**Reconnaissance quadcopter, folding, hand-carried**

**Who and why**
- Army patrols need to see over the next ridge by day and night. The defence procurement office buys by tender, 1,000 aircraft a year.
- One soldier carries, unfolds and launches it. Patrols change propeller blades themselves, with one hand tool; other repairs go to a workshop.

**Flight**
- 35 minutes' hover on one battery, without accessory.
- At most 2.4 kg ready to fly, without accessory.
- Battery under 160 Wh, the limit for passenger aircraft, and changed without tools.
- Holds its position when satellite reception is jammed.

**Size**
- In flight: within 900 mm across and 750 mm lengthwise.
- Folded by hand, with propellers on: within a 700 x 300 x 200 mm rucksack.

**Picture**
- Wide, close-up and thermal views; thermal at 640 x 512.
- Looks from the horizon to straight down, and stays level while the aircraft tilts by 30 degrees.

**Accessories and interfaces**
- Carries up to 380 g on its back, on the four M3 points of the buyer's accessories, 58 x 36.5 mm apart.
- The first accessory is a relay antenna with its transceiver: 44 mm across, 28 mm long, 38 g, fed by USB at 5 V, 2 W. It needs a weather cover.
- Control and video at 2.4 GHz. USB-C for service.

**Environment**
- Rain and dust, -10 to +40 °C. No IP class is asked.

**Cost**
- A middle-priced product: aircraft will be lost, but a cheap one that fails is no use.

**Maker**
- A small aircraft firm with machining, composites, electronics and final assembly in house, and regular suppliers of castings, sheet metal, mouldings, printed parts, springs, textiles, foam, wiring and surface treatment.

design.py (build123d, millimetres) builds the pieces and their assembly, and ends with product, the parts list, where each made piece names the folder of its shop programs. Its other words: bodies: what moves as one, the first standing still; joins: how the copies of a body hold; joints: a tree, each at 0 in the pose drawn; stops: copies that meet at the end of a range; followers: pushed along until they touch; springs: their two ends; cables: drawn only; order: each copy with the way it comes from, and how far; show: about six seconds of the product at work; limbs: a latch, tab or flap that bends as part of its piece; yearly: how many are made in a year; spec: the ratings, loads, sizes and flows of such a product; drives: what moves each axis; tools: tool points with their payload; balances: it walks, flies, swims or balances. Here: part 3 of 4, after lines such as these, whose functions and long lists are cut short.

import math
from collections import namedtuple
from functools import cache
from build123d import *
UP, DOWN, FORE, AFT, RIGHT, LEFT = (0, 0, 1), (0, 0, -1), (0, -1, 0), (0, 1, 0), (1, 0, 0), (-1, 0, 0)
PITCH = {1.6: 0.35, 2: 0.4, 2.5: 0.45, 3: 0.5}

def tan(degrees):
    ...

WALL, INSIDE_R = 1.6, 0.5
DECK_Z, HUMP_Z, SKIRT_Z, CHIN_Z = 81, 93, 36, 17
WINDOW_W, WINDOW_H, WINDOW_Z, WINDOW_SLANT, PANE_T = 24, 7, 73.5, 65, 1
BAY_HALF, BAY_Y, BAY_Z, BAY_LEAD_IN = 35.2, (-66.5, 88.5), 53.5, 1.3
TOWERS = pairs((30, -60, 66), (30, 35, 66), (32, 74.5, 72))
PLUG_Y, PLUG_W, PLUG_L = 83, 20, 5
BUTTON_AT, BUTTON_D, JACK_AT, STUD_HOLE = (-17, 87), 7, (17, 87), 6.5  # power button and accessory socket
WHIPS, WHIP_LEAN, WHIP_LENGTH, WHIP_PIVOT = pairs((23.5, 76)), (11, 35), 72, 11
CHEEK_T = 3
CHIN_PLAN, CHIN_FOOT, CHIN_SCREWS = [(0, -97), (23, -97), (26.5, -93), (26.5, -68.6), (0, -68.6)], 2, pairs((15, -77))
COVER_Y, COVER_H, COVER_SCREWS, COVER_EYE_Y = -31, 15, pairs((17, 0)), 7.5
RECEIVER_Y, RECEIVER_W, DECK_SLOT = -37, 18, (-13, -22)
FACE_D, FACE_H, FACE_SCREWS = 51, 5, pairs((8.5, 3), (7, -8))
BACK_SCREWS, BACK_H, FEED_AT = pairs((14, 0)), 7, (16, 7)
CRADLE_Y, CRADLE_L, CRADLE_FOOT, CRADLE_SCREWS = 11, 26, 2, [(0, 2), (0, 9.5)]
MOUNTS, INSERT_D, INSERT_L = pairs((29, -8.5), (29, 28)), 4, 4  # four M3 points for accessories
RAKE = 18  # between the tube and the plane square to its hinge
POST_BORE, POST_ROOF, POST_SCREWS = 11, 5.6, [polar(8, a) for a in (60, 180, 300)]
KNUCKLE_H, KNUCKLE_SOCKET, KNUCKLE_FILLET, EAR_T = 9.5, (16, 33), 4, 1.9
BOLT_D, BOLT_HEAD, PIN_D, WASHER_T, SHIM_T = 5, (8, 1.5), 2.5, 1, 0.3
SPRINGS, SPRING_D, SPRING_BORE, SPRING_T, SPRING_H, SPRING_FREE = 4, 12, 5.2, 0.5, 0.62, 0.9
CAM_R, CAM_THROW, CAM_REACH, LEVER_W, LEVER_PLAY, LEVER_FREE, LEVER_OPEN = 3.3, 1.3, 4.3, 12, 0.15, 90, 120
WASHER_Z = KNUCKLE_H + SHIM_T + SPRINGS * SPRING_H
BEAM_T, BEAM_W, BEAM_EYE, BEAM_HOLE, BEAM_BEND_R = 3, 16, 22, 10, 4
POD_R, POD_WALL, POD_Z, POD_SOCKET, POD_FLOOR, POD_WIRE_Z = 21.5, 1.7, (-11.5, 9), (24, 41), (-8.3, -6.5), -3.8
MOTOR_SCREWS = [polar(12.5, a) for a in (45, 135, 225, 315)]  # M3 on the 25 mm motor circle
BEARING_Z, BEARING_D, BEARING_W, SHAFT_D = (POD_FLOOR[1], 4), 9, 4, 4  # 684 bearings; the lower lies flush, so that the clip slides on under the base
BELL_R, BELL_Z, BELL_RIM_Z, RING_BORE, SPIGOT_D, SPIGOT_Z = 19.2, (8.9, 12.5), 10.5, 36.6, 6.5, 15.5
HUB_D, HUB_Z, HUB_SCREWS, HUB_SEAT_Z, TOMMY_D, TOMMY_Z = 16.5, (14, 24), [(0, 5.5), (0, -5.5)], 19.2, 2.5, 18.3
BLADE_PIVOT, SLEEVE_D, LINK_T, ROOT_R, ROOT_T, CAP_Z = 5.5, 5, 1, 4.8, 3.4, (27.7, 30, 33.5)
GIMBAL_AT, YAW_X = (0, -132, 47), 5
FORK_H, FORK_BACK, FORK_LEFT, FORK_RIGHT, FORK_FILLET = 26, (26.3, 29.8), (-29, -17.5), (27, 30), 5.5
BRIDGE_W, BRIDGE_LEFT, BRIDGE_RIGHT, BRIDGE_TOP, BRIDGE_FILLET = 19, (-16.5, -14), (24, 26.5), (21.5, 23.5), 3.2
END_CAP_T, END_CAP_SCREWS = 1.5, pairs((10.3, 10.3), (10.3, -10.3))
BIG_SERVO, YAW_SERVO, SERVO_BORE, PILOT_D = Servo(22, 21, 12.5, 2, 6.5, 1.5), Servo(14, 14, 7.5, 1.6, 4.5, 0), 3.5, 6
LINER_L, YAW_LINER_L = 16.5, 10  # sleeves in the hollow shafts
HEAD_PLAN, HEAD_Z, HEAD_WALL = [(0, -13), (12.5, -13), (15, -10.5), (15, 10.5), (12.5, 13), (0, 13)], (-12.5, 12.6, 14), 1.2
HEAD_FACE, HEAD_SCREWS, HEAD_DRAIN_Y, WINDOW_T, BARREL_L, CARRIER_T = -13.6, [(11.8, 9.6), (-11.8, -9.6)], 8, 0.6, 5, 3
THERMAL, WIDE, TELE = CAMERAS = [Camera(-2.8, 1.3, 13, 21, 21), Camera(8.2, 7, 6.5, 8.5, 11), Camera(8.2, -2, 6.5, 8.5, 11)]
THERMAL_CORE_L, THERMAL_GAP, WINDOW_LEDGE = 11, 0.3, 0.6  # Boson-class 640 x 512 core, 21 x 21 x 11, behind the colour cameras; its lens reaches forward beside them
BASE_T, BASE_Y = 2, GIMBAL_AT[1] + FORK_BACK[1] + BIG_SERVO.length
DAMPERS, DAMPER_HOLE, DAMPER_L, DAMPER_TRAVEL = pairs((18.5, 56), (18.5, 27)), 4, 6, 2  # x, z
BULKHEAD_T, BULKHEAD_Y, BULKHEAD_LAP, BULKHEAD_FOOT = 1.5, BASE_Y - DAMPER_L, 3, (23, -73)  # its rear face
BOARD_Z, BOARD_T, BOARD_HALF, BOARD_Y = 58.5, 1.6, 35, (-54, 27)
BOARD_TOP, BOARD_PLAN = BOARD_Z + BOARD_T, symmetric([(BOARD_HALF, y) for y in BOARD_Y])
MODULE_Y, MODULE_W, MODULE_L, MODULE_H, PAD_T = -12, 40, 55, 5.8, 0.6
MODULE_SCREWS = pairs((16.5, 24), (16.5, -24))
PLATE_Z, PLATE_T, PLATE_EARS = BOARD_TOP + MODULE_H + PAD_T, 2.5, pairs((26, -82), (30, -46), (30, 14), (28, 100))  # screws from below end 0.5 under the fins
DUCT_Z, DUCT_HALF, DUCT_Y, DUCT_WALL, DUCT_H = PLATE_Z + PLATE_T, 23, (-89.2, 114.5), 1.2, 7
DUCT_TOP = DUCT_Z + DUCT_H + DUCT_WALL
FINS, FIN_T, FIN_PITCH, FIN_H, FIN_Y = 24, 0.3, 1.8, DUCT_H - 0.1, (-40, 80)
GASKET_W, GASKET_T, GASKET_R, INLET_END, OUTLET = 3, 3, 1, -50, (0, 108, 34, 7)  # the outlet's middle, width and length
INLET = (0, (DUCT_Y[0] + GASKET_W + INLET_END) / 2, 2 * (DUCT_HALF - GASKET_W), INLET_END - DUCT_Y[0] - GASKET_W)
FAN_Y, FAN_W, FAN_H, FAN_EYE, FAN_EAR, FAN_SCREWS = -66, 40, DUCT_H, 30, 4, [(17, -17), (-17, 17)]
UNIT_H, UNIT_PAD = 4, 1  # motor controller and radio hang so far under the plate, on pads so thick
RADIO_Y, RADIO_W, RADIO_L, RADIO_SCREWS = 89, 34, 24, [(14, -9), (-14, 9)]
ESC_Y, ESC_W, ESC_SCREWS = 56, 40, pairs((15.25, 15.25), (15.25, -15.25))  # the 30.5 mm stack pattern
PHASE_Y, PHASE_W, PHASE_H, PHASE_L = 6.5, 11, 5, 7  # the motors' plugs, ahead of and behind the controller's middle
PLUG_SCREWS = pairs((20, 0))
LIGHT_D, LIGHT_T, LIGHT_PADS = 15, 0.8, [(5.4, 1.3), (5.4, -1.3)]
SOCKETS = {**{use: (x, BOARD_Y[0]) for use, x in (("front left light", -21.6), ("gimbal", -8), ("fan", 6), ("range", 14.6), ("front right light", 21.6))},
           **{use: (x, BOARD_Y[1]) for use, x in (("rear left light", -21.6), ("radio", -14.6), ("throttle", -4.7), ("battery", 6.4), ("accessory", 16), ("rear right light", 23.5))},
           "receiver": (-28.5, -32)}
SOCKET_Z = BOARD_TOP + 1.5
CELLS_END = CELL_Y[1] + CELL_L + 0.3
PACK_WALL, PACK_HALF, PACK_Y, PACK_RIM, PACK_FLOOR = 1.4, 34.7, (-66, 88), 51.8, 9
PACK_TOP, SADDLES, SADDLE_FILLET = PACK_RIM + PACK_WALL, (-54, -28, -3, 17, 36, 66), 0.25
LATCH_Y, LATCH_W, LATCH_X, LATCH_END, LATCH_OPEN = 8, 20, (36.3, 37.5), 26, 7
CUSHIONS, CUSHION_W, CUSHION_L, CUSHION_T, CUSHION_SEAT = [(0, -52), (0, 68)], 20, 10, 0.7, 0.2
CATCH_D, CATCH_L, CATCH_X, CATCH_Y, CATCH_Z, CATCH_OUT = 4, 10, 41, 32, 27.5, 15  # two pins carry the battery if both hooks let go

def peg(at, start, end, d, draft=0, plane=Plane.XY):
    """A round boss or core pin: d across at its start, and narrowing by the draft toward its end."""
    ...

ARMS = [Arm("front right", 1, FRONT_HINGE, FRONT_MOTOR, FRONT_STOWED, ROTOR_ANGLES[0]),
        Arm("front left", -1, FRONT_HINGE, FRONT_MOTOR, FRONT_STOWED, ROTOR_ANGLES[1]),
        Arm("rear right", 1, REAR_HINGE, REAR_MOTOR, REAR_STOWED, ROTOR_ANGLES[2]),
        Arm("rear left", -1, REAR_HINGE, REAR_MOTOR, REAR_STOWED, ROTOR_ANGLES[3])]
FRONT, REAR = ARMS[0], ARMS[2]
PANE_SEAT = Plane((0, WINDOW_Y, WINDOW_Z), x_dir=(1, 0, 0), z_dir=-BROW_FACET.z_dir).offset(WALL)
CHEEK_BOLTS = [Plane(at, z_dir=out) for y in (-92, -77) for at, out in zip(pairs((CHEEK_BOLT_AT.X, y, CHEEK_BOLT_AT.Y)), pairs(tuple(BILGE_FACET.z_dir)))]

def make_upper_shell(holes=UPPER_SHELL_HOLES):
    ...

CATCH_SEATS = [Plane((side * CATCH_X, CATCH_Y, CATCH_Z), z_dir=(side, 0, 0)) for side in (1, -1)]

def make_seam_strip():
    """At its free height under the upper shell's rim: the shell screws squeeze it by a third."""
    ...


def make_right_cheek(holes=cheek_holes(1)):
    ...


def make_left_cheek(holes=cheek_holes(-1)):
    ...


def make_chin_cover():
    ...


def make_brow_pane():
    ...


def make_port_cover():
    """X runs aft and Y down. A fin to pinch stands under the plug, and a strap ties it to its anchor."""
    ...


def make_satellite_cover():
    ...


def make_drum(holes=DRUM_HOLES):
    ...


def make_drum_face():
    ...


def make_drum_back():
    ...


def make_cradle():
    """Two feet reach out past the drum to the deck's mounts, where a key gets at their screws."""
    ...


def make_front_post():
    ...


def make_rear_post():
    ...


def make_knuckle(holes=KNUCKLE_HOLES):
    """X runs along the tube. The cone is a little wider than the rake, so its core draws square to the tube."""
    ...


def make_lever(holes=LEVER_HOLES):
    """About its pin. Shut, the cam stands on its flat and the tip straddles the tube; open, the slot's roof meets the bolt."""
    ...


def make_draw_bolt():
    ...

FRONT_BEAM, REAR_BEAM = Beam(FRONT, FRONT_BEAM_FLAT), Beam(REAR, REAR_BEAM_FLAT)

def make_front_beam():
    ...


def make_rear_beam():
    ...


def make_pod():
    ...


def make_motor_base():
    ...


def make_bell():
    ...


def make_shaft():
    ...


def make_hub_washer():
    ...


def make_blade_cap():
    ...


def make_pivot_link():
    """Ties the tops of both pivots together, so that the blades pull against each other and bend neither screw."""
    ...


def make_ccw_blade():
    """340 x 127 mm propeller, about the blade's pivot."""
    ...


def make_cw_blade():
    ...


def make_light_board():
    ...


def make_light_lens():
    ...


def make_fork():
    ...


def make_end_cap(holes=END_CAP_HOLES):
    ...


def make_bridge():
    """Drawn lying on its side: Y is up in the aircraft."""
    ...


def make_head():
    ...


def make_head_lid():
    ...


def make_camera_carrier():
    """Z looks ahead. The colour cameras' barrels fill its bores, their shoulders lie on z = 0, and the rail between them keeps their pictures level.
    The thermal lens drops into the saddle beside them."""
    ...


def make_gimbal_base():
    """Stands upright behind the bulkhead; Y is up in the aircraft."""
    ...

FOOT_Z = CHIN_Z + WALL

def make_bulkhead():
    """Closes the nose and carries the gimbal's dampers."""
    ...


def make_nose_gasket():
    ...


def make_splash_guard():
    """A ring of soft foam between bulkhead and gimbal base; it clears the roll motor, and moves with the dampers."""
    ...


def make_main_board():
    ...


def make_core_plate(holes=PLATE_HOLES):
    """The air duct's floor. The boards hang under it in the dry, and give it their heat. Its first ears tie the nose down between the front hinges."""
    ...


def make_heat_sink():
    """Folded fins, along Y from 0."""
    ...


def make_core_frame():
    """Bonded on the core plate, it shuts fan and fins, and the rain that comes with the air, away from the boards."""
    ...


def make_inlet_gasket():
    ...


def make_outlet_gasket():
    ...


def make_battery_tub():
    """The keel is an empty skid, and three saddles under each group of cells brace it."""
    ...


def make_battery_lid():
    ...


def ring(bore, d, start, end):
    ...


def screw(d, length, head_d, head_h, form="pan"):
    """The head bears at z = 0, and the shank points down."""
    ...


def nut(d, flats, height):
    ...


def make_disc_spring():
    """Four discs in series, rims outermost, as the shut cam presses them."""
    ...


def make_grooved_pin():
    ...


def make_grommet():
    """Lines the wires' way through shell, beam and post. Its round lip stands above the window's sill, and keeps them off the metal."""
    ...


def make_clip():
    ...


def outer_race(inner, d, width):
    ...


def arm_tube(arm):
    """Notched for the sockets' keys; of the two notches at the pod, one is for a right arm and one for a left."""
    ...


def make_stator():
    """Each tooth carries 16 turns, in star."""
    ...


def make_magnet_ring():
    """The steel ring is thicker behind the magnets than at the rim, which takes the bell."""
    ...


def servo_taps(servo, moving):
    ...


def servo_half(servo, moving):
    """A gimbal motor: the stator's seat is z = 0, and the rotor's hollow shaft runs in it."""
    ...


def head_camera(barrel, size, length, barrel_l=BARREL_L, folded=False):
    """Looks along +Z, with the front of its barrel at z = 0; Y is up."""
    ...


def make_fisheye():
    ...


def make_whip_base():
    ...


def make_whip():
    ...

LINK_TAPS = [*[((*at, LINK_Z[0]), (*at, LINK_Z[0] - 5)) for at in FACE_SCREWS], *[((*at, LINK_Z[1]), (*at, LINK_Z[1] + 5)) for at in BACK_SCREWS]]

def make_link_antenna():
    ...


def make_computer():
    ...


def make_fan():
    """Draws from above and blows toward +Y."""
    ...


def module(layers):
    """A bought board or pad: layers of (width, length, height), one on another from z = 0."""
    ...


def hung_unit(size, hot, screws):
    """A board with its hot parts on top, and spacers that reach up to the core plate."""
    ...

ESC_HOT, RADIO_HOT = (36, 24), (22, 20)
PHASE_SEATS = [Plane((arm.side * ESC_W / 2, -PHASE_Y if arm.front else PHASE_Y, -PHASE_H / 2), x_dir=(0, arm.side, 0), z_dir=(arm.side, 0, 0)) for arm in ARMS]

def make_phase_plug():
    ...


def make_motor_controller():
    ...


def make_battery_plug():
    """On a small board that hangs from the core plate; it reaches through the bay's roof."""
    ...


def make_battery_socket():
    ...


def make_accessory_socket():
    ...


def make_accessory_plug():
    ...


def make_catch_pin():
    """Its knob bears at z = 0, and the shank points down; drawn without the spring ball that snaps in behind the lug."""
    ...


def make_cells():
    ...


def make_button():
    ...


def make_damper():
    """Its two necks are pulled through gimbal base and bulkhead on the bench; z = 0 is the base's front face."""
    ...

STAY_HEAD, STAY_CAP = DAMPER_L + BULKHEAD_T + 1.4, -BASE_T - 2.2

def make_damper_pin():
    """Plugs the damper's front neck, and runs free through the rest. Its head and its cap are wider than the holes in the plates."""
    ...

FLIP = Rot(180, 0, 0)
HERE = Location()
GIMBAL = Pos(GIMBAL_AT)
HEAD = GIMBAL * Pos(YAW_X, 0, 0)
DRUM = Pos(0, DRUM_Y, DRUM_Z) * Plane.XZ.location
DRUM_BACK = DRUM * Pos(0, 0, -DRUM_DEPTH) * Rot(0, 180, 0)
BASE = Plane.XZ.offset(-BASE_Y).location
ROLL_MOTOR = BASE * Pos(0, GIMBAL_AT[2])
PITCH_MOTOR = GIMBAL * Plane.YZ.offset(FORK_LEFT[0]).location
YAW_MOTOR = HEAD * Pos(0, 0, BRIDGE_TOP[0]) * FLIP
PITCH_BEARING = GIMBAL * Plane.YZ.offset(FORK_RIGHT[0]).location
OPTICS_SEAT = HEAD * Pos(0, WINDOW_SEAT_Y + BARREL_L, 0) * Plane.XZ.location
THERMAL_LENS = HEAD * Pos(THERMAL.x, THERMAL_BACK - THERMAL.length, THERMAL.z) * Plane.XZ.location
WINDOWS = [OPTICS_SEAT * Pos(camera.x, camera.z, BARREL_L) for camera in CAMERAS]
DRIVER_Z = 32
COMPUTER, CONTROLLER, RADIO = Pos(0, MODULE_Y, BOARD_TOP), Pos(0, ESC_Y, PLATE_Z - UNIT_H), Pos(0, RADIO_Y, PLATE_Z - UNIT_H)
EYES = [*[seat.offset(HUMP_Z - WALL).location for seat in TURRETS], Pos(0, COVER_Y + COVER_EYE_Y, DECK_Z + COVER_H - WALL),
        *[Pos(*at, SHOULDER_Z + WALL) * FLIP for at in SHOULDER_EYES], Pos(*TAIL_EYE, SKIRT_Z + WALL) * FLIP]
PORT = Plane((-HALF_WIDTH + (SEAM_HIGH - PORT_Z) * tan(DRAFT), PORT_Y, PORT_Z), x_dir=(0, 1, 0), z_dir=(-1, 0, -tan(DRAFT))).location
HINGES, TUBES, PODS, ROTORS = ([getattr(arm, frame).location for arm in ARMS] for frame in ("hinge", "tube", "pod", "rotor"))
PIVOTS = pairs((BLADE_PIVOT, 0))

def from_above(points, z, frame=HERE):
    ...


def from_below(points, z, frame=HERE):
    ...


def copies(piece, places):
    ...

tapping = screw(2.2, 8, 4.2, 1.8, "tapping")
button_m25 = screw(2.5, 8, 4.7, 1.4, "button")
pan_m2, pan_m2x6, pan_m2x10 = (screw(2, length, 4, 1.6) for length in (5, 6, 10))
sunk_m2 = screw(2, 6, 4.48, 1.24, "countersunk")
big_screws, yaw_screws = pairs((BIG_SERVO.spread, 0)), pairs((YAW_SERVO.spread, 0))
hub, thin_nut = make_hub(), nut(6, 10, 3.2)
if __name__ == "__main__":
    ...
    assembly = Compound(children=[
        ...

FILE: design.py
        HERE * make_upper_shell(),  # Upper shell-1
        HERE * make_seam_strip(),  # Seam strip-1
        *[Pos(x, y, z - WALL) * FLIP * tapping for x, y, z in TOWERS],  # Shell screw
        HERE * make_right_cheek(),  # Right cheek-1
        HERE * make_left_cheek(),  # Left cheek-1
        *copies(button_m25, [p.offset(CHEEK_T).location for p in CHEEK_BOLTS]),  # Cheek screw
        *copies(nut(2.5, 5, 2), [p.offset(-WALL).location * FLIP for p in CHEEK_BOLTS]),  # Cheek nut
        HERE * make_chin_cover(),  # Chin cover-1
        *copies(tapping, from_above(CHIN_SCREWS, FOOT_Z + BULKHEAD_T)),  # Chin screw
        PANE_SEAT.location * make_brow_pane(),  # Brow pane-1
        PANE_SEAT.offset(PANE_T).location * module([(18, 6, 2.5), (21, 8, 1.5)]),  # Range sensor-1
        PORT * make_port_cover(),  # Port cover-1
        Pos(*BUTTON_AT, HUMP_Z - WALL) * FLIP * make_button(),  # Power button-1
        *copies(make_fisheye(), EYES),  # Navigation camera
        Pos(0, COVER_Y, DECK_Z) * make_satellite_cover(),  # Satellite cover-1
        Pos(0, RECEIVER_Y, DECK_Z) * module([(RECEIVER_W, RECEIVER_W, 2), (RECEIVER_W + 4, RECEIVER_W, 1), (RECEIVER_W, RECEIVER_W, 4)]),  # Satellite receiver-1
        *copies(tapping, from_below(COVER_SCREWS, DECK_Z - WALL, Pos(0, COVER_Y))),  # Cover screw
        *copies(ring(3, INSERT_D, -INSERT_L, 0), from_above(MOUNTS, DECK_Z)),  # Mount insert
        Pos(0, CRADLE_Y, DECK_Z) * make_cradle(),  # Cradle-1
        *copies(screw(3, 6, 5.7, 1.65, "button"), from_above(MOUNTS, DECK_Z + CRADLE_FOOT)),  # Mount screw
        DRUM * make_drum(),  # Drum-1
        DRUM * make_drum_face(),  # Drum face-1
        DRUM_BACK * make_drum_back(),  # Drum back-1
        DRUM * make_link_antenna(),  # Link antenna-1
        *copies(pan_m2, [*from_above(FACE_SCREWS, FACE_H - 1.2, DRUM), *from_above(BACK_SCREWS, BACK_H, DRUM_BACK)]),  # Drum screw
        *copies(screw(2.2, 6.5, 4.4, 1.1, "countersunk"), from_below(CRADLE_SCREWS, DECK_Z + 0.05)),  # Cradle screw
        Pos(*JACK_AT, HUMP_Z) * make_accessory_socket(),  # Accessory socket-1
        Pos(*JACK_AT, HUMP_Z - WALL) * FLIP * thin_nut,  # Socket nut-1
        Pos(*JACK_AT, HUMP_Z) * make_accessory_plug(),  # Accessory plug-1
        *copies(make_whip_base(), from_above(WHIPS, HUMP_Z)),  # Antenna base
        *copies(make_whip(), [Pos(*at, HUMP_Z + WHIP_PIVOT) * Rot(-lean, 0, 0) for at, lean in zip(WHIPS, WHIP_LEAN)]),  # Antenna whip
        *copies(thin_nut, from_below(WHIPS, HUMP_Z - WALL)),  # Antenna nut
        FRONT_BEAM.frame.location * make_front_beam(),  # Front beam-1
        REAR_BEAM.frame.location * make_rear_beam(),  # Rear beam-1
        *copies(make_front_post(), [arm.post.location for arm in ARMS[:2]]),  # Front post
        *copies(make_rear_post(), [arm.post.location for arm in ARMS[2:]]),  # Rear post
        *copies(button_m25, [p for arm in ARMS for p in from_below(POST_SCREWS, -WALL - BEAM_T, arm.seat.location)]),  # Post screw
        *copies(make_grommet(), [arm.seat.location for arm in ARMS]),  # Grommet
        *copies(make_knuckle(), TUBES),  # Knuckle
        *copies(make_draw_bolt(), HINGES),  # Draw bolt
        *copies(ring(SPRING_BORE, SPRING_D, 0, SHIM_T), [p * Pos(0, 0, KNUCKLE_H) for p in HINGES]),  # Spring shim
        *copies(make_disc_spring(), [p * Pos(0, 0, KNUCKLE_H + SHIM_T) for p in HINGES]),  # Disc spring
        *copies(ring(5.3, SPRING_D, 0, WASHER_T), [p * Pos(0, 0, WASHER_Z) for p in HINGES]),  # Cam washer
        *copies(make_lever(), [arm.lever.location for arm in ARMS]),  # Cam lever
        *copies(make_grooved_pin(), [arm.lever.location * Plane.XZ.offset(-LEVER_W / 2).location for arm in ARMS]),  # Lever pin
        *copies(arm_tube(FRONT), TUBES[:2]),  # Front tube
        *copies(arm_tube(REAR), TUBES[2:]),  # Rear tube
        *copies(make_pod(), PODS),  # Motor pod
        *copies(make_light_board(), [p * Pos(0, 0, POD_FLOOR[0]) * FLIP for p in PODS]),  # Light board
        *copies(make_light_lens(), [p * Pos(0, 0, POD_FLOOR[0]) * FLIP for p in PODS]),  # Light lens
        *copies(make_motor_base(), PODS),  # Motor base
        *copies(screw(3, 5, 5.7, 1.65, "button"), [s for p in PODS for s in from_below(MOTOR_SCREWS, POD_FLOOR[0], p)]),  # Motor screw
        *copies(make_stator(), PODS),  # Stator
        *copies(outer_race(5.6, BEARING_D, BEARING_W), [p * Pos(0, 0, z) for p in PODS for z in BEARING_Z]),  # Motor bearing outer
        *copies(ring(SHAFT_D, 5.6, 0, BEARING_W), [p * Pos(0, 0, z) for p in PODS for z in BEARING_Z]),  # Motor bearing inner
        *copies(make_magnet_ring(), ROTORS),  # Magnet ring
        *copies(make_bell(), ROTORS),  # Motor bell
        *copies(make_shaft(), ROTORS),  # Motor shaft
        *copies(make_clip(), [p * Pos(0, 0, BEARING_Z[0] - 0.62) for p in ROTORS]),  # Shaft clip
        *copies(make_hub_washer(), [p * Pos(0, 0, BELL_Z[1]) for p in ROTORS]),  # Hub washer

        *copies(hub, [arm.rotor.location for arm in ARMS if arm.clockwise]),  # Blue hub
        *copies(hub, [arm.rotor.location for arm in ARMS if not arm.clockwise]),  # Red hub
        *copies(screw(2, 10, 3.8, 2, "cap"), [s for p in ROTORS for s in from_above(HUB_SCREWS, HUB_SEAT_Z, p)]),  # Hub screw
        *copies(make_cw_blade(), [p for arm in ARMS if arm.clockwise for p in arm.blades]),  # CW blade
        *copies(make_ccw_blade(), [p for arm in ARMS if not arm.clockwise for p in arm.blades]),  # CCW blade
        *copies(make_blade_cap(), ROTORS),  # Blade cap
        *copies(ring(3.1, SLEEVE_D, 0, CAP_Z[1] - HUB_Z[1]), [s for p in ROTORS for s in from_above(PIVOTS, HUB_Z[1], p)]),  # Blade pivot
        *copies(make_pivot_link(), [p * Pos(0, 0, CAP_Z[1]) for p in ROTORS]),  # Pivot link
        *copies(screw(3, 12, 5.7, 1.65, "button"), [s for p in ROTORS for s in from_above(PIVOTS, CAP_Z[1] + LINK_T, p)]),  # Pivot screw
        Pos(0, 0, FOOT_Z) * make_bulkhead(),  # Bulkhead-1
        BASE * Pos(0, 0, DAMPER_L + BULKHEAD_T) * make_nose_gasket(),  # Nose gasket-1
        BASE * Pos(0, 0, -BASE_T) * make_gimbal_base(),  # Gimbal base-1
        ROLL_MOTOR * make_splash_guard(),  # Splash guard-1
        *copies(make_damper(), from_above(DAMPERS, 0, BASE)),  # Damper
        *copies(make_damper_pin(), from_above(DAMPERS, 0, BASE)),  # Damper pin
        *copies(ring(1.4, 6, -1.6, 0), from_above(DAMPERS, STAY_CAP, BASE)),  # Damper cap
        BASE * Pos(0, DRIVER_Z, -BASE_T) * FLIP * module([(26, 12, 1.2), (20, 8, 1.8)]),  # Gimbal driver-1
        *copies(servo_half(BIG_SERVO, False), [ROLL_MOTOR, PITCH_MOTOR]),  # Gimbal stator
        *copies(servo_half(BIG_SERVO, True), [ROLL_MOTOR, PITCH_MOTOR]),  # Gimbal rotor
        *copies(pan_m2, [*from_below(big_screws, -BASE_T, ROLL_MOTOR), *from_below(big_screws, -END_CAP_T, PITCH_MOTOR)]),  # Stator screw
        *copies(sunk_m2, [*from_above(big_screws, BIG_SERVO.length + FORK_BACK[1] - FORK_BACK[0], ROLL_MOTOR), *from_above(big_screws, BRIDGE_LEFT[1] - FORK_LEFT[0], PITCH_MOTOR)]),  # Rotor screw
        GIMBAL * make_fork(),  # Gimbal fork-1
        PITCH_MOTOR * Pos(0, 0, -END_CAP_T) * make_end_cap(),  # End cap-1
        *copies(screw(1.6, 5, 3, 0.96, "countersunk"), from_below(END_CAP_SCREWS, 0.1 - END_CAP_T, PITCH_MOTOR)),  # End cap screw
        PITCH_BEARING * outer_race(4.3, 7, 3),  # Pitch bearing outer-1
        PITCH_BEARING * ring(3, 4.3, 0, 3),  # Pitch bearing inner-1
        GIMBAL * Plane.YZ.offset(BRIDGE_RIGHT[0]).location * peg((0, 0), 0, 6, 3),  # Pitch pin-1
        GIMBAL * Plane.XZ.location * make_bridge(),  # Gimbal bridge-1
        YAW_MOTOR * servo_half(YAW_SERVO, False),  # Yaw stator-1
        YAW_MOTOR * servo_half(YAW_SERVO, True),  # Yaw rotor-1
        *copies(screw(1.6, 4, 3.2, 1.3), from_above(yaw_screws, BRIDGE_TOP[1], HEAD)),  # Yaw stator screw
        *copies(screw(1.6, 3, 3, 0.96, "countersunk"), from_below(yaw_screws, HEAD_Z[1] + 0.1, HEAD)),  # Yaw rotor screw
        *copies(ring(SERVO_BORE - 0.6, SERVO_BORE - 0.2, 0, LINER_L), [ROLL_MOTOR * Pos(0, 0, -BASE_T), PITCH_MOTOR * Pos(0, 0, -END_CAP_T)]),  # Long liner
        YAW_MOTOR * Pos(0, 0, BRIDGE_TOP[0] - BRIDGE_TOP[1]) * ring(SERVO_BORE - 0.6, SERVO_BORE - 0.2, 0, YAW_LINER_L),  # Short liner-1
        HEAD * make_head(),  # Head-1
        HEAD * make_head_lid(),  # Head lid-1
        *copies(screw(1.7, 5, 3.2, 1.4, "tapping"), from_above(HEAD_SCREWS, HEAD_Z[2], HEAD)),  # Head screw
        OPTICS_SEAT * make_camera_carrier(),  # Camera carrier-1
        THERMAL_LENS * head_camera(*THERMAL[2:], barrel_l=THERMAL.length - THERMAL_CORE_L),  # Thermal camera-1
        WINDOWS[1] * head_camera(*WIDE[2:]),  # Wide camera-1
        WINDOWS[2] * head_camera(*TELE[2:], folded=True),  # Tele camera-1
        WINDOWS[0] * peg((0, 0), 0, WINDOW_T, CAMERAS[0].barrel),  # Germanium window-1
        *copies(peg((0, 0), 0, WINDOW_T, CAMERAS[1].barrel), WINDOWS[1:]),  # Glass window
        Pos(0, 0, PLATE_Z) * make_core_plate(),  # Core plate-1
        *copies(tapping, from_below(PLATE_EARS, PLATE_Z)),  # Core screw
        Pos(-(FINS - 1) * FIN_PITCH / 2, FIN_Y[0], DUCT_Z) * make_heat_sink(),  # Heat sink-1
        Pos(0, FAN_Y, DUCT_Z) * make_fan(),  # Fan-1
        *copies(pan_m2x6, from_above(FAN_SCREWS, DUCT_Z + FAN_EAR, Pos(0, FAN_Y))),  # Fan screw
        HERE * make_core_frame(),  # Core frame-1
        Pos(*INLET[:2], DUCT_TOP) * make_inlet_gasket(),  # Inlet gasket-1
        Pos(*OUTLET[:2], PLATE_Z - GASKET_T) * make_outlet_gasket(),  # Outlet gasket-1
        Pos(0, 0, BOARD_Z) * make_main_board(),  # Main board-1
        COMPUTER * make_computer(),  # Computer-1
        COMPUTER * Pos(0, 0, MODULE_H) * module([(28, 38, PAD_T)]),  # Thermal pad-1
        *copies(pan_m2x10, from_below(MODULE_SCREWS, -BOARD_T, COMPUTER)),  # Computer screw
        RADIO * hung_unit((RADIO_W, RADIO_L), RADIO_HOT, RADIO_SCREWS),  # Radio-1
        RADIO * Pos(0, 0, UNIT_H - UNIT_PAD) * module([(*RADIO_HOT, UNIT_PAD)]),  # Radio pad-1
        *copies(pan_m2x6, from_below(RADIO_SCREWS, 0, RADIO)),  # Radio screw
        CONTROLLER * make_motor_controller(),  # Motor controller-1
        CONTROLLER * Pos(0, 0, UNIT_H - UNIT_PAD) * module([(*ESC_HOT, UNIT_PAD)]),  # Controller pad-1
        *copies(pan_m2x6, from_below(ESC_SCREWS, 0, CONTROLLER)),  # Controller screw
        *copies(make_phase_plug(), [CONTROLLER * seat.location for seat in PHASE_SEATS]),  # Phase plug
        Pos(0, PLUG_Y) * make_battery_plug(),  # Battery plug-1
        *copies(pan_m2x10, from_below(PLUG_SCREWS, BOARD_Z, Pos(0, PLUG_Y))),  # Plug screw
        HERE * make_battery_tub(),  # Battery tub-1
        HERE * make_battery_lid(),  # Battery lid-1
        *copies(module([(CUSHION_W, CUSHION_L, CUSHION_T)]), from_above(CUSHIONS, PACK_TOP - CUSHION_SEAT)),  # Cushion
        HERE * make_cells(),  # Cells-1
        Pos(0, CELLS_END, 30) * Rot(-90, 0, 0) * module([(36, 26, 1.6), (30, 20, 2.5)]),  # Protection board-1
        Pos(0, PLUG_Y) * make_battery_socket(),  # Battery socket-1
        *copies(make_catch_pin(), [seat.location for seat in CATCH_SEATS]),  # Catch pin
    ])


# ---------------------------------------------------------------- product

NYLON, ALLOY, SHEET = "PA6-GF30", "aluminium 6061-T6", "aluminium 5052-H32"
GREY, DARK, BLACK, BLACK_METAL = "#c6cbd0 plastic", "#3a4046 plastic", "#202226 plastic", "#1c1d20 anodised"


def made(folder, material, finish):
    return {"folder": folder, "material": material, "finish": finish}


def bought(name, grams, finish, taps=(), d=2, **more):
    threads = [{"male": False, "d": d, "pitch": PITCH[d], "from": a, "to": b} for a, b in taps]
    return {"bought": name, "grams": grams, "finish": finish, **({"threads": threads} if taps else {}), **more}


def male(d, pitch, length, start=0):
    """The thread of a bought screw or stud; a negative pitch cuts its own."""
    return [{"male": True, "d": d, "pitch": pitch, "from": [0, 0, -start], "to": [0, 0, -length]}]


def standard(name, finish="blackened steel"):
    return {"bought": name, "finish": finish}


OUTRUNNER = "frameless brushless outrunner motor 3308, 12 teeth, 14 magnets N42SH, 400 rpm/V, 18.5 V 260 W"
GIMBAL_MOTOR = "brushless gimbal motor 22 x 12.5 with bearings, end stops, hollow shaft and magnetic encoder, 18.5 V 3 W"
SMALL_MOTOR = "brushless gimbal motor 14 x 7.5 with bearings, end stops, hollow shaft and magnetic encoder, 18.5 V 1 W"
WHIP = "whip antenna 2.4 GHz with torque hinge and M6x0.75 bulkhead stud"
PIECES = {
    "Lower shell": made("lower_shell", NYLON, GREY), "Upper shell": made("upper_shell", NYLON, GREY),
    "Right cheek": made("right_cheek", NYLON, GREY), "Left cheek": made("left_cheek", NYLON, GREY),
    "Chin cover": made("chin_cover", NYLON, BLACK), "Brow pane": made("brow_pane", "acrylic", "clear"),
    "Port cover": made("port_cover", "silicone", "grey rubber"), "Satellite cover": made("satellite_cover", "ASA", DARK),
    "Cradle": made("cradle", NYLON, BLACK), "Drum": made("drum", "ASA", "#3b97bd plastic"),
    "Drum face": made("drum_face", "ASA", DARK), "Drum back": made("drum_back", "ASA", DARK),
    "Front beam": made("front_beam", SHEET, "aluminium"), "Rear beam": made("rear_beam", SHEET, "aluminium"),
    "Front post": made("front_post", ALLOY, BLACK_METAL), "Rear post": made("rear_post", ALLOY, BLACK_METAL),
    "Knuckle": made("knuckle", NYLON, BLACK), "Cam lever": made("lever", NYLON, BLACK),
    "Draw bolt": made("draw_bolt", "stainless steel 303", "stainless steel"), "Motor pod": made("pod", NYLON, BLACK),
    "Light board": made("light_board", "FR4", "white"), "Light lens": made("light_lens", "PC", "clear"),
    "Motor base": made("motor_base", ALLOY, BLACK_METAL), "Motor bell": made("bell", ALLOY, BLACK_METAL),
    "Motor shaft": made("shaft", "stainless steel 420", "stainless steel"), "Hub washer": made("hub_washer", SHEET, "aluminium"),
    "Blue hub": made("hub", ALLOY, "#1467c4 anodised"), "Red hub": made("hub", ALLOY, "#9c1f24 anodised"),
    "CW blade": made("cw_blade", NYLON, "#8d919c plastic"), "CCW blade": made("ccw_blade", NYLON, "#8d919c plastic"),
    "Blade cap": made("blade_cap", NYLON, BLACK), "Gimbal base": made("gimbal_base", SHEET, BLACK_METAL),
    "Gimbal fork": made("fork", ALLOY, BLACK_METAL), "End cap": made("end_cap", SHEET, BLACK_METAL),
    "Gimbal bridge": made("bridge", ALLOY, BLACK_METAL), "Head": made("head", NYLON, BLACK), "Head lid": made("head_lid", NYLON, BLACK),
    "Camera carrier": made("camera_carrier", NYLON, BLACK), "Bulkhead": made("bulkhead", SHEET, BLACK_METAL),
    "Pivot link": made("pivot_link", "stainless steel 304", "blackened steel"), "Main board": made("main_board", "FR4", "green"),
    "Core plate": made("core_plate", SHEET, "aluminium"), "Heat sink": made("heat_sink", "aluminium 3003-H14", "aluminium"), "Core frame": made("core_frame", NYLON, BLACK),
    **{name: made(name.lower().replace(" ", "_"), "foam", "black rubber") for name in ("Splash guard", "Nose gasket", "Inlet gasket", "Outlet gasket")},
    "Battery tub": made("battery_tub", "PC-ABS V0", DARK), "Battery lid": made("battery_lid", "PC-ABS V0", DARK),
    "Front tube": bought(f"carbon fibre tube 16 x 14 x {FRONT.length - KNUCKLE_SOCKET[0] - POD_SOCKET[0]:.0f}, cut and notched", 11, "#2e3035 plastic"),
    "Rear tube": bought(f"carbon fibre tube 16 x 14 x {REAR.length - KNUCKLE_SOCKET[0] - POD_SOCKET[0]:.0f}, cut and notched", 12, "#2e3035 plastic"),
    "Stator": bought(OUTRUNNER, 40, "copper"), "Magnet ring": bought(OUTRUNNER, 17, "blackened steel"),
    "Gimbal stator": bought(GIMBAL_MOTOR, 11, BLACK_METAL, servo_taps(BIG_SERVO, False)), "Gimbal rotor": bought(GIMBAL_MOTOR, 9, BLACK_METAL, servo_taps(BIG_SERVO, True)),
    "Yaw stator": bought(SMALL_MOTOR, 3, BLACK_METAL, servo_taps(YAW_SERVO, False), 1.6), "Yaw rotor": bought(SMALL_MOTOR, 2.5, BLACK_METAL, servo_taps(YAW_SERVO, True), 1.6),
    "Gimbal driver": bought("three-axis gimbal driver board 18.5 V 7 W", 3, "green plastic"),
    "Long liner": bought("PTFE cable sleeve 3.3 x 2.9 x 16.5", 0.07, "white plastic"), "Short liner": bought("PTFE cable sleeve 3.3 x 2.9 x 10", 0.04, "white plastic"),
    "Damper": bought("silicone gimbal damper 8.4 x 6 for 4 mm holes", 0.4, "black rubber", material="silicone"),
    "Damper pin": bought("anti-drop pin for a gimbal damper", 0.07, BLACK, material="acetal (POM)"), "Damper cap": bought("push-on cap for an anti-drop pin", 0.06, BLACK, material="acetal (POM)"),
    "Thermal camera": bought("thermal camera core 640 x 512, 21 x 21 x 11, with 9 mm lens, 5 V 0.5 W", 12, BLACK),
    "Wide camera": bought("camera module 64 MP with inertial sensor, 5 V 0.4 W", 2, BLACK), "Tele camera": bought("folded telephoto camera module 48 MP, 5 V 0.4 W", 3, BLACK),
    "Germanium window": bought("germanium window 13 x 0.6", 0.4, "#7d76a8 paint", material="glass"), "Glass window": bought("glass window 6.5 x 0.6", 0.05, "clear", material="glass"),
    "Navigation camera": bought("fisheye camera module, 200 degrees, M8 lens, 5 V 0.3 W", 2.5, BLACK),
    "Range sensor": bought("time-of-flight range sensor module 5 V 0.2 W", 1.5, "#76805c plastic"),
    "Satellite receiver": bought("GNSS receiver with compass and 18 mm ceramic patch, 5 V 0.3 W", 10, "#d9b9a0 plastic"),
    "Link antenna": bought("omnidirectional relay antenna with its transceiver, 44 x 28, USB, 5 V 2 W", 38, "white plastic", LINK_TAPS),
    "Accessory socket": bought("sealed push-pull panel socket, 4 pins, M6x0.75", 2, "nickel", threads=male(6, 0.75, 6)), "Accessory plug": bought("sealed push-pull plug, 4 pins, keyed", 2, BLACK),
    "Antenna base": bought(WHIP, 4, BLACK, threads=male(6, 0.75, 6)), "Antenna whip": bought(WHIP, 2, BLACK),
    "Computer": bought("vision computer module 55 x 40 with camera sockets, 5 V 15 W", 32, "steel"),
    "Thermal pad": bought("self-adhesive thermal pad 28 x 38 x 0.75, squeezed to 0.6", 2, "#58a8d8 plastic", material="silicone"),
    "Controller pad": bought("self-adhesive thermal pad 36 x 24 x 1.25, squeezed to 1", 2.5, "#58a8d8 plastic", material="silicone"),
    "Radio pad": bought("self-adhesive thermal pad 22 x 20 x 1.25, squeezed to 1", 1.3, "#58a8d8 plastic", material="silicone"),
    "Seam strip": bought("self-adhesive EPDM sponge strip 1.6 x 1.5", 0.4, "#9da3a9 plastic", material="foam"), "Cushion": bought("self-adhesive foam pad 20 x 10 x 0.7", 0.05, "black rubber", material="foam"),
    "Fan": bought("sealed blower fan 40 x 40 x 7, 5 V 1 W", 11, BLACK), "Radio": bought("data-link radio module 2.4 GHz, 5 V 3 W", 18, "steel"),
    "Motor controller": bought("four-in-one brushless speed controller board, 25 V, 4 x 30 A, 30.5 mm pattern, with motor sockets", 22, "#1d3a2a plastic"),
    "Phase plug": bought("keyed crimp plug, 3 poles, 15 A", 1.5, "#e0b420 plastic"),
    "Power button": bought("sealed push button switch 7 mm", 2, BLACK),
    "Battery plug": bought("blade battery connector, male, 6 pins, 60 A, on its board", 6, BLACK), "Battery socket": bought("blade battery connector, female, 6 pins, 60 A", 4, BLACK),
    "Catch pin": bought("stainless detent pin 4 x 10 with spring ball and red knob", 1.4, "red plastic"),
    "Cells": bought("lithium-ion cell pack 5S2P, tab-welded, 18.5 V 8.4 Ah", 680, "#4d7f6a plastic"),
    "Protection board": bought("5S battery protection board (BMS) with 60 A fuse, thermistor and switch input", 14, "green plastic"),
    "Grommet": bought("rubber sleeve grommet for a 10 mm hole, bore 4.2", 1, "black rubber", material="rubber EPDM"),
    "Disc spring": bought("stack of four stainless disc springs 12 x 5.2 x 0.5 in series, free length 3.6, 300 N at 2.48", 1.4, "stainless steel", material="stainless spring steel 301"),
    "Lever pin": bought("stainless centre-grooved pin ISO 8742 2.5 x 12", 0.5, "stainless steel", material="stainless steel 303"),
    "Cam washer": bought("stainless washer 5.3 x 12 x 1", 0.7, "blackened steel", material="stainless steel 304"),
    "Spring shim": bought("stainless shim washer 5.2 x 12 x 0.3", 0.2, "blackened steel", material="stainless steel 304"),
    "Blade pivot": bought("stainless spacer sleeve 5 x 3.1 x 6", 0.6, "stainless steel", material="stainless steel 303"),
    "End cap screw": bought("countersunk screw ISO 7046 M1.6x5", 0.1, "blackened steel", material="stainless steel 304", threads=male(1.6, 0.35, 5, 0.7)),
    "Yaw rotor screw": bought("countersunk screw ISO 7046 M1.6x3", 0.06, "blackened steel", material="stainless steel 304", threads=male(1.6, 0.35, 3, 0.7)),
    "Cradle screw": bought("countersunk tapping screw ISO 7050 ST2.2x6.5", 0.2, "blackened steel", material="stainless steel 304", threads=male(2.2, -0.8, 6.5, 1.1)),
    "Motor bearing outer": standard("BEARING 684", "steel"), "Motor bearing inner": standard("BEARING 684", "steel"),
    "Pitch bearing outer": standard("BEARING 683", "steel"), "Pitch bearing inner": standard("BEARING 683", "steel"),
    "Shaft clip": standard("DIN6799 3.2"), "Mount insert": standard("INSERT M3x4", "brass"), "Pitch pin": standard("ISO2338 3x6", "stainless steel"),
    "Cheek nut": standard("ISO4032 M2.5"), "Antenna nut": standard("ISO4035 M6x0.75"), "Socket nut": standard("ISO4035 M6x0.75"),
    # Screws, nuts and clips are stainless, blackened where they are dark, and every metric thread takes thread locker
    "Cheek screw": standard("ISO7380 M2.5x8", "stainless steel"), "Post screw": standard("ISO7380 M2.5x8"), "Motor screw": standard("ISO7380 M3x5"),
    "Hub screw": standard("ISO4762 M2x10"), "Pivot screw": standard("ISO7380 M3x12"), "Rotor screw": standard("ISO10642 M2x6"), "Mount screw": standard("ISO7380 M3x6"),
    "Yaw stator screw": standard("ISO7045 M1.6x4"), "Head screw": standard("TAPPING 1.7x5"),
    **{f"{use} screw": standard(size) for size, uses in (("ISO7045 M2x5", ("Drum", "Stator")), ("ISO7045 M2x6", ("Fan", "Radio", "Controller")), ("ISO7045 M2x10", ("Computer", "Plug")),
                                                        ("TAPPING 2.2x8", ("Shell", "Cover", "Chin", "Core"))) for use in uses},
}


def named(piece, count, batch=1):
    """The names of the batch-th lot of so many copies."""
    return [f"{piece}-{(batch - 1) * count + k + 1}" for k in range(count)]


def put(names, way=None, travel=30):
    return {"put": [names] if isinstance(names, str) else names, **({"from": tuple(way), "travel": travel} if way is not None else {})}


def hinge(name, on, moves, at, axis, **more):
    return {"name": name, "type": "hinge", "on": on, "moves": moves, "at": tuple(at), "axis": tuple(axis), **more}


def seen_from(body, frame, *points):
    return [(body, (frame * Pos(p)).position) for p in points]


def headings(corners):
    return [(b - a).normalized() for (_, a), (_, b) in zip(corners, corners[1:])]


def cable(d, corners, finish="black rubber"):
    """Straight between corners of (body, point), and round each corner at a little over three diameters' radius."""
    ways = headings(corners)
    through = [(*corners[0], ways[0])]
    for (body, at), a, b in zip(corners[1:], ways, ways[1:]):
        reach = max(3.1 * d * tan(a.get_angle(b) / 2), 0.3)
        through += [(body, at - a * reach, a), (body, at + b * reach, b)]
    return {"d": d, "finish": finish, "through": [[body, tuple(at), tuple(way)] for body, at, way in [*through, (*corners[-1], ways[-1])]]}


def beside(corners, shift):
    """The corners of a wire that keeps its place in a bundle."""
    ways, wire = headings(corners), []
    for (body, at), a, b in zip(corners, [ways[0], *ways], [*ways, ways[-1]]):
        shift -= a * shift.dot(a + b) / a.dot(a + b)
        wire.append((body, at + shift))
    return wire


def lead(d, *points, finish="black rubber", on="frame"):
    return cable(d, seen_from(on, HERE, *points), finish)


def service_loop(y, z, side):
    """A fold of spare lead, on which the upper shell can be held open."""
    return [(side * x, y, z + rise) for x, rise in ((20, 0), (20, 9.5), (-20, 9.5), (-20, 19))]


def into(socket):
    """The last stretch of a lead, straight into a socket of the main board."""
    x, y = SOCKETS[socket]
    return [(x, y + (-6 if y == BOARD_Y[0] else 6), SOCKET_Z), (x, y, SOCKET_Z)]


def stowed_rotor(arm):
    """The turn that lays a propeller along its arm; in front it dips under the rear hinge."""
    along = arm.rotor.to_local_coords(arm.tube.origin)
    return (math.degrees(math.atan2(along.Y, along.X)) + 90) % 180 - 90 + 20 * arm.sense * arm.front


bodies, joins, joints, stops, followers, springs, drives, cables = {"frame": ["Lower shell-1"]}, [], [], [], [], [], [], []
arm_steps, mounting_steps, propeller_steps = [], {"Front": [], "Rear": []}, []

for n, arm in enumerate(ARMS, 1):
    end, hand = "Front" if arm.front else "Rear", "CW" if arm.clockwise else "CCW"
    post, tube = (f"{end} {piece}-{2 - n % 2}" for piece in ("post", "tube"))
    hub_copy, blades = f"{'Blue' if arm.clockwise else 'Red'} hub-{(n + 1) // 2}", named(f"{hand} blade", 2, (n + 1) // 2)
    grommet, knuckle, bolt, shim, stack, washer, lever, pin, pod, light, lens, base, stator, magnets, bell, shaft, clip, spacer, cap, link = (f"{piece}-{n}" for piece in (
        "Grommet", "Knuckle", "Draw bolt", "Spring shim", "Disc spring", "Cam washer", "Cam lever", "Lever pin", "Motor pod", "Light board", "Light lens", "Motor base", "Stator",
        "Magnet ring", "Motor bell", "Motor shaft", "Shaft clip", "Hub washer", "Blade cap", "Pivot link"))
    outers, inners, pivots, pivot_screws = (named(piece, 2, n) for piece in ("Motor bearing outer", "Motor bearing inner", "Blade pivot", "Pivot screw"))
    limb, fold, latch, lift, rotor = (f"{arm.name} {part}" for part in ("arm", "fold", "lever", "washer", "rotor"))
    axis, up = arm.hinge.z_dir, arm.pod.z_dir

    bodies[limb] = [knuckle, tube, pod, bolt, shim, stack, pin, light, lens, base, stator, *outers, *named("Motor screw", 4, n)]
    bodies[latch], bodies[lift] = [lever], [washer]
    bodies[rotor] = [bell, magnets, shaft, clip, spacer, hub_copy, cap, link, *inners, *pivots, *pivot_screws, *named("Hub screw", 2, n)]
    joins += [[tube, knuckle, "glue"], [tube, pod, "glue"], [light, pod, "glue"], [lens, pod, "glue"], [pin, bolt, "press"], [stator, base, "glue"],
              [grommet, f"{end} beam-1", "snap"], [magnets, bell, "glue"], [shaft, bell, "press"], *[[race, base, "glue"] for race in outers]]
    joins += [[race, shaft, "press"] for race in inners]  # a push fit, shut in between the bell and the clip

    # The shut cam presses the knuckle onto the post's cone through four disc springs in series: 300 N at 1.12 mm of travel, and 17 MPa on the cam's flat.
    # Full thrust would lift it with 190 N at most, which is left after 0.5 mm of wear; another shim then goes in from outside, with the pin driven out.
    # Thrust holds the arm on its open stop. The cone slips at 1.4 N m; the arm's weight asks 0.11.
    # The front arms fold first, and each propeller is laid along its arm.
    first = {latch: LEVER_FREE, rotor: stowed_rotor(arm)}
    if not arm.front:
        ahead = ARMS[n - 3]
        first |= {f"{ahead.name} rotor": stowed_rotor(ahead), f"{ahead.name} fold": ahead.sweep}
    joints += [hinge(fold, "frame", limb, arm.hinge.origin, axis * arm.sense, range=[0, arm.sweep], after=first, holds_by=[knuckle, post], lifted=True),
               hinge(latch, limb, latch, arm.lever.origin, -arm.lever.y_dir, range=[0, LEVER_OPEN], holds_by=[lever, washer]),
               hinge(lift, limb, lift, arm.hinge.offset(WASHER_Z).origin, axis, range=[-0.3, SPRINGS * (SPRING_FREE - SPRING_H)]) | {"type": "slide"},
               hinge(rotor, limb, rotor, arm.pod.origin, up)]
    followers.append({"joint": lift, "between": [washer, lever], "toward": 1})
    springs.append({"copy": stack, "from": [limb, tuple(arm.hinge.offset(KNUCKLE_H + SHIM_T).origin)], "to": [lift, tuple(arm.hinge.offset(WASHER_Z).origin)]})
    stops += [*[{"joint": fold, "at": at, "between": [knuckle, post]} for at in (0, arm.sweep)],
              {"joint": latch, "at": 0, "between": [lever, tube]}, {"joint": latch, "at": LEVER_OPEN, "between": [lever, bolt]}]
    for k, (blade, place) in enumerate(zip(blades, arm.blades), 1):
        bodies[f"{arm.name} blade {k}"] = [blade]
        joints.append(hinge(f"{arm.name} blade {k}", rotor, f"{arm.name} blade {k}", place.position, up, range=[-91, 91], holds_by="load"))
        stops += [{"joint": f"{arm.name} blade {k}", "at": at, "between": [blade, cap]} for at in (-91, 91)]
    # 400 rpm/V is 0.024 N m/A: 7 A rated, 14.6 A peak. A propeller lifts 5.2 N at 4,150 rpm and 0.10 N m, and 11 N at 6,100 rpm and 0.21 N m.
    drives.append({"joint": rotor, "by": [stator, magnets], "rated": 0.17, "peak": 0.35, "speed": 36600, "brake": False})

    # Each bell is balanced with putty once its ring is bonded. The wires are threaded before the tube is bonded and the post goes in; their plugs' housings go on last.
    arm_steps += [{"group": f"bell {n}", "steps": [put(bell), put(shaft, up), put(magnets, -up)]},
                  {"group": f"motor {n}", "steps": [put(base), put([outers[0], inners[0]], -up), put([outers[1], inners[1]], up), put(stator, up),
                                                    put(f"@bell {n}", up), put(clip, -arm.rotor.x_dir)]},
                  {"group": limb, "steps": [put(tube), put(knuckle, -arm.tube.x_dir), put(pod, arm.tube.x_dir), put(f"@motor {n}", up),
                                            put(named("Motor screw", 4, n), -up), put(light, -up), put(lens, -up), put(post, -axis), put(bolt, -axis, 40),
                                            *[put(disc, axis) for disc in (shim, stack, washer, lever)], put(pin, arm.lever.y_dir * -arm.sense, 14)]}]
    mounting_steps[end] += [put(f"@{limb}", axis), put(named("Post screw", 3, n), -axis, 12), put(grommet, -axis, 18)]
    propeller_steps += [put(spacer, up), put(hub_copy, up), put(named("Hub screw", 2, n), up), *[put(layer, up) for layer in (pivots, blades, cap, link, pivot_screws)]]

for n, (at, lean, side) in enumerate(zip(WHIPS, WHIP_LEAN, ("right", "left")), 1):
    pair = [f"Antenna whip-{n}", f"Antenna base-{n}"]
    bodies[f"{side} antenna"] = pair[:1]
    joints.append(hinge(f"{side} antenna", "frame", f"{side} antenna", (*at, HUMP_Z + WHIP_PIVOT), LEFT, range=[-lean, 90 - lean], holds_by=pair))
    stops += [{"joint": f"{side} antenna", "at": angle - lean, "between": pair} for angle in (0, 90)]

# The battery hangs on two latches, which 6 N on each pad frees; two cushions take up their play. Two pins, pulled first, carry it if both hooks let go.
limbs = [{"name": f"{name} battery latch", "of": "Battery lid-1", "at": (side * sum(LATCH_X) / 2, LATCH_Y, PACK_RIM), "axis": (0, side, 0), "range": [0, LATCH_OPEN],
          "box": [(min(side * x for x in (BAY_HALF, 50)), LATCH_Y - LATCH_W, LATCH_END - 1), (max(side * x for x in (BAY_HALF, 50)), LATCH_Y + LATCH_W, PACK_RIM - 1)]}
         for name, side in (("right", 1), ("left", -1))]
bodies["battery"] = ["Battery tub-1", "Battery lid-1", "Cells-1", "Protection board-1", "Battery socket-1", *named("Cushion", 2)]
joints.append({"name": "battery", "type": "slide", "on": "frame", "moves": "battery", "at": (0, LATCH_Y, PACK_TOP), "axis": DOWN, "range": [PACK_TOP - BAY_Z, BAY_Z - CHIN_FOOT],
               "after": {latch["name"]: LATCH_OPEN for latch in limbs} | {f"{side} catch pin": CATCH_OUT for side in ("right", "left")},
               "holds_by": ["Battery lid-1", "Lower shell-1"], "comes_out": True, "lifted": True})
stops.append({"joint": "battery", "at": PACK_TOP - BAY_Z, "between": ["Battery lid-1", "Lower shell-1"]})
for n, (side, seat) in enumerate(zip(("right", "left"), CATCH_SEATS), 1):
    pair = [f"Catch pin-{n}", "Lower shell-1"]
    bodies[f"{side} catch pin"] = pair[:1]
    joints.append(hinge(f"{side} catch pin", "frame", f"{side} catch pin", seat.origin, seat.z_dir, range=[0, CATCH_OUT], holds_by=pair, comes_out=True) | {"type": "slide"})
    stops.append({"joint": f"{side} catch pin", "at": 0, "between": pair})

OPTICS = ["Thermal camera-1", "Tele camera-1", "Wide camera-1"]
PANES = ["Germanium window-1", *named("Glass window", 2)]
bodies |= {"fork": ["Gimbal fork-1", "Gimbal rotor-1", "Gimbal stator-2", "End cap-1", "Long liner-2", "Pitch bearing outer-1", *named("Rotor screw", 2), *named("Stator screw", 2, 2), *named("End cap screw", 4)],
           "bridge": ["Gimbal bridge-1", "Gimbal rotor-2", "Pitch pin-1", "Pitch bearing inner-1", "Yaw stator-1", "Short liner-1", *named("Rotor screw", 2, 2), *named("Yaw stator screw", 2)],
           "head": ["Head-1", "Head lid-1", "Camera carrier-1", "Yaw rotor-1", *OPTICS, *PANES, *named("Yaw rotor screw", 2), *named("Head screw", 2)]}
joints += [hinge("gimbal roll", "frame", "fork", GIMBAL_AT, FORE, range=[-230, 75]),
           hinge("gimbal pitch", "fork", "bridge", GIMBAL_AT, RIGHT, range=[-140, 140]),
           hinge("gimbal yaw", "bridge", "head", HEAD.position, UP, range=[-90, 90])]
drives += [{"joint": "gimbal roll", "by": ["Gimbal stator-1", "Gimbal rotor-1"], "rated": 0.02, "peak": 0.04, "speed": 200, "brake": False},
           {"joint": "gimbal pitch", "by": ["Gimbal stator-2", "Gimbal rotor-2"], "rated": 0.02, "peak": 0.04, "speed": 200, "brake": False},
           {"joint": "gimbal yaw", "by": ["Yaw stator-1", "Yaw rotor-1"], "rated": 0.005, "peak": 0.01, "speed": 200, "brake": False}]

DAMPER_SETS = [named(piece, len(DAMPERS)) for piece in ("Damper", "Damper pin", "Damper cap")]
EYE_SEATS = ["Upper shell-1", "Upper shell-1", "Satellite cover-1", "Lower shell-1", "Lower shell-1", "Lower shell-1"]
PADS = ["Thermal pad-1", "Controller pad-1", "Radio pad-1"]

# Nylon is plasma-treated before it is bonded.
joins += [*[[camera, "Camera carrier-1", "glue"] for camera in OPTICS], *[[piece, "Head-1", "glue"] for piece in ("Camera carrier-1", "Thermal camera-1", *PANES)],
          ["Pitch pin-1", "Gimbal bridge-1", "glue"], ["Pitch bearing outer-1", "Gimbal fork-1", "glue"],
          ["Pitch bearing inner-1", "Pitch pin-1", "press"],  # a push fit, free to float along the pin
          *[join for damper, pin, cap in zip(*DAMPER_SETS) for join in ([damper, "Gimbal base-1", "snap"], [damper, "Bulkhead-1", "snap"], [pin, damper, "press"], [cap, pin, "press"])],
          ["Long liner-1", "Gimbal base-1", "glue"], ["Long liner-2", "End cap-1", "glue"], ["Short liner-1", "Gimbal bridge-1", "glue"],
          ["Gimbal driver-1", "Gimbal base-1", "glue"], ["Splash guard-1", "Gimbal base-1", "glue"], ["Nose gasket-1", "Bulkhead-1", "glue"],
          *[[eye, seat, "glue"] for eye, seat in zip(named("Navigation camera", 6), EYE_SEATS)],
          *[[piece, "Upper shell-1", "glue"] for piece in ("Brow pane-1", "Satellite receiver-1", "Power button-1", "Seam strip-1")], ["Range sensor-1", "Brow pane-1", "glue"],
          *[[insert, "Upper shell-1", "press"] for insert in named("Mount insert", 4)], ["Port cover-1", "Lower shell-1", "press"], ["Accessory plug-1", "Accessory socket-1", "press"],
          *[[piece, "Core plate-1", "glue"] for piece in ("Heat sink-1", "Core frame-1", "Outlet gasket-1", *PADS)], ["Inlet gasket-1", "Core frame-1", "glue"],
          *[[plug, "Motor controller-1", "press"] for plug in named("Phase plug", 4)],
          *[[cushion, "Battery lid-1", "glue"] for cushion in named("Cushion", 2)],
          ["Battery lid-1", "Battery tub-1", "weld"],  # ultrasonic, drawn without the bead that melts
          ["Cells-1", "Battery tub-1", "glue"], ["Protection board-1", "Cells-1", "glue"], ["Battery socket-1", "Battery lid-1", "glue"]]

order = [
    *arm_steps,
    {"group": "head lid", "steps": [put("Head lid-1"), put(["Yaw rotor-1", "Yaw stator-1"], UP), put(named("Yaw rotor screw", 2), DOWN)]},
    {"group": "optics", "steps": [put("Camera carrier-1"), put(OPTICS[1:], AFT)]},
    {"group": "head", "steps": [put("Head-1"), {"put": ["@optics"], "path": [[0, 2, 0], [0, 0, 30]]}, put("Thermal camera-1", UP),
                                put(PANES, FORE), put("@head lid", UP), put(named("Head screw", 2), UP)]},
    {"group": "pitch drive", "steps": [put("End cap-1"), put(["Gimbal stator-2", "Gimbal rotor-2"], RIGHT), put(named("Stator screw", 2, 2), LEFT)]},
    {"group": "gimbal", "steps": [put("Gimbal base-1"), put(["Gimbal stator-1", "Gimbal rotor-1"], FORE), put(named("Stator screw", 2), AFT), put("Gimbal driver-1", AFT),
                                  *[put(layer, FORE) for layer in ("Splash guard-1", DAMPER_SETS[0], "Bulkhead-1", DAMPER_SETS[1], "Nose gasket-1")], put(DAMPER_SETS[2], AFT),
                                  put("Gimbal fork-1", FORE), put(named("Rotor screw", 2), FORE), put("Gimbal bridge-1", UP, 40), put("@pitch drive", LEFT),
                                  put(named("End cap screw", 4), LEFT), put(named("Rotor screw", 2, 2), RIGHT, 12), put("Pitch pin-1", RIGHT),
                                  put(["Pitch bearing outer-1", "Pitch bearing inner-1"], RIGHT), put("@head", DOWN, 45), put(named("Yaw stator screw", 2), UP),
                                  put("Long liner-1", AFT), put("Long liner-2", LEFT), put("Short liner-1", UP)]},
    {"group": "drum", "steps": [put("Link antenna-1"), put("Drum face-1", FORE), put(named("Drum screw", 4), FORE), put("Drum-1", AFT, 45), put("Drum back-1", AFT),
                                put(named("Drum screw", 2, 3), AFT), put("Cradle-1", DOWN), put(named("Cradle screw", 2), DOWN)]},

    {"group": "duct", "steps": [put("Core plate-1"), put(["Heat sink-1", "Fan-1"], UP), put(named("Fan screw", 2), UP), put("Core frame-1", UP), put("Inlet gasket-1", UP),
                                put(["Outlet gasket-1", *PADS], DOWN)]},
    {"group": "satellite cover", "steps": [put("Satellite cover-1"), put("Navigation camera-3", DOWN)]},
    # The top is built lying on its back, where every socket is in the open.
    {"group": "top", "steps": [put("Upper shell-1"), put(named("Mount insert", 4), UP), put("Brow pane-1", PANE_SEAT.z_dir), put("Range sensor-1", PANE_SEAT.z_dir),
                               *[put([f"Antenna base-{n}", f"Antenna whip-{n}"], UP) for n in (1, 2)], put("Accessory socket-1", UP),
                               put([*named("Antenna nut", 2), "Socket nut-1"], DOWN), put([*named("Navigation camera", 2), "Power button-1"], DOWN),
                               put("Satellite receiver-1", UP), put("@satellite cover", UP), put(named("Cover screw", 2), DOWN),
                               put("Rear beam-1", DOWN), *mounting_steps["Rear"], put("@duct", DOWN, 45), put(named("Core screw", len(PLATE_EARS)), DOWN), put("Front beam-1", DOWN), *mounting_steps["Front"],
                               put(["Computer-1", "Motor controller-1", "Radio-1"], DOWN), put("Main board-1", DOWN),
                               put([*named("Computer screw", 4), *named("Controller screw", 4), *named("Radio screw", 2)], DOWN), put("Battery plug-1", DOWN), put(named("Plug screw", 2), DOWN),
                               *[put(plug, seat.z_dir) for plug, seat in zip(named("Phase plug", 4), PHASE_SEATS)], put("Seam strip-1", DOWN, 60)]},
    {"group": "cells", "steps": [put("Cells-1"), put("Protection board-1", AFT)]},
    {"group": "battery lid", "steps": [put("Battery lid-1"), put(named("Cushion", 2), UP), put("Battery socket-1", DOWN)]},
    {"group": "battery", "steps": [put("Battery tub-1"), put("@cells", UP, 60), put("@battery lid", UP)]},
    put("Lower shell-1"), put(named("Navigation camera", 3, 2), UP, 50),
    put("Right cheek-1", CHEEK_BOLTS[0].z_dir), put("Left cheek-1", CHEEK_BOLTS[1].z_dir),
    *[step for k, seat in enumerate(CHEEK_BOLTS, 1) for step in (put(f"Cheek screw-{k}", seat.z_dir), put(f"Cheek nut-{k}", -seat.z_dir, 10))],
    {"put": ["@gimbal"], "path": [[0, 0, 60]]}, put("Chin cover-1", AFT, 40), put(named("Chin screw", 2), UP, 50),
    put("@top", UP, 60), put(named("Shell screw", 6), DOWN, 45), put("Port cover-1", LEFT), *propeller_steps,
    put("@drum", UP), put(named("Mount screw", 4), UP), put("Accessory plug-1", UP), put("@battery", DOWN, 60),
    put("Catch pin-1", RIGHT), put("Catch pin-2", LEFT),
]

# Rails
#   Battery, 18.5 V (15 to 21), 14 A in hover and 40 A at full thrust: cells, fused protection board, blade connector, 12 AWG PTFE pair, motor controller.
#   The pack is charged through its blade connector, and has no socket of its own
#   Battery, 2.5 A, fused at 4: motor controller to main board J1 by a 20 AWG pair on a locking 6.5 A plug, and on through J3 to the gimbal driver.
#   5 V, 3 A of 4: synchronous converter U1 on the main board, for the computer alone.
#   5 V, 2.1 A of 4: synchronous converter U2, for nine cameras, radio, receiver, range sensor and fan, and through a fuse each for the accessory and the four lights.
#   3.3 V, 0.3 A of 2: converter U6, straight from the battery, for flight controller, inertial sensor and barometer.
# Drives and inputs
#   Each rotor: one 30 A bridge of the motor controller, by a keyed plug and three 20 AWG PTFE wires through post and tube. Position is sensed from the windings.
#   Motor controller: four throttle lines, current and telemetry on J2.
#   Gimbal motors and their encoders: gimbal driver (J3), by a flexible circuit through the hollow shafts, which also brings the head's video to the computer.
#   Receiver and compass J4, radio J5, range sensor J6, fan J7, accessory socket J8, USB-C J9 behind the TVS array U7, arm lights J11 to J14. Navigation cameras plug into the computer.
#   Only the leads of the gimbal and of the three lower cameras cross the seam, each with a service loop.
#   Stop: the button works the protection board's switches, which cut all power. Disarming or the watchdog drops the throttle lines.
# Air and rain
#   The fan draws through the grille, and blows 0.8 l/s through the fins and out under the tail; the 25 W of the boards warm the core plate by 30 K.
#   Rain stays in that duct. Foam closes its ends, the seam and the nose; grommets and cable ways are potted, and weep holes at chin and tail let the body breathe.
#   The yaw shaft opens upward: neutral silicone pots its liner's mouth round the flexible circuit, and a weep hole drains the head.
RED, WHITE, AMBER = "red plastic", "white plastic", "#b9772a plastic"
PHASE_D, PAIR_D, BUNDLE_Z = 1.5, 1.2, 0.55
LANE_X, LANE_Z, RISER_Y = 25.6, 71.7, -70.7  # beside the duct, and up between front beam and battery bay
for arm, seat in zip(ARMS, PHASE_SEATS):
    s, limb, step = arm.side, f"{arm.name} arm", PHASE_D / 2 + 0.02
    x, y, z = (CONTROLLER * seat.offset(PHASE_L).location).position
    run = [(s * LANE_X, RISER_Y, 42), (s * LANE_X, RISER_Y, LANE_Z), (s * LANE_X, 40, LANE_Z), (x + s * 7, y, LANE_Z)] if arm.front else []
    way = [*seen_from(limb, arm.tube.location, (arm.length - 70, 0, BUNDLE_Z), (BUNDLE_Z * tan(RAKE), 0, BUNDLE_Z)), *seen_from("frame", arm.seat.location, (0, 0, -11)),
           *seen_from("frame", HERE, *run, (x + s * 7, y, z), (x, y, z))]
    *phases, pair = (beside(way, (arm.tube.y_dir * across * arm.sense + arm.tube.z_dir * high) * step) for across, high in ((1, 1), (-1, 1), (-1, -1), (1, -1)))
    for k, wire in enumerate(phases):
        across = 2 * step * arm.sense * (-1, 1, 0)[k]
        cables.append(cable(PHASE_D, seen_from(limb, arm.pod.location, (15, across, -2.6), (18, across, -3.2), (40, across, -3.2)) + wire))
    branch = [*pair[:4], ("frame", Vector(pair[3][1].X, pair[3][1].Y, SOCKET_Z))] if arm.front else [*pair[:3], *seen_from("frame", HERE, (s * 24.2, 58, 64.4), (s * 24.2, 40, 64.4))]
    cables.append(cable(PAIR_D, seen_from(limb, arm.pod.location, (LIGHT_PADS[0][0], 0, -8), (9, 0, -7.3), (15.6, 0, -7.3), (19, 0, -5.2), (40, 0, -5.2)) + branch
                        + seen_from("frame", HERE, *into(f"{arm.name} light")), WHITE))

EDGE_Z, MODULE_FRONT, MODULE_REAR = BOARD_TOP + 3.6, MODULE_Y - MODULE_L / 2, MODULE_Y + MODULE_L / 2  # the computer's camera sockets
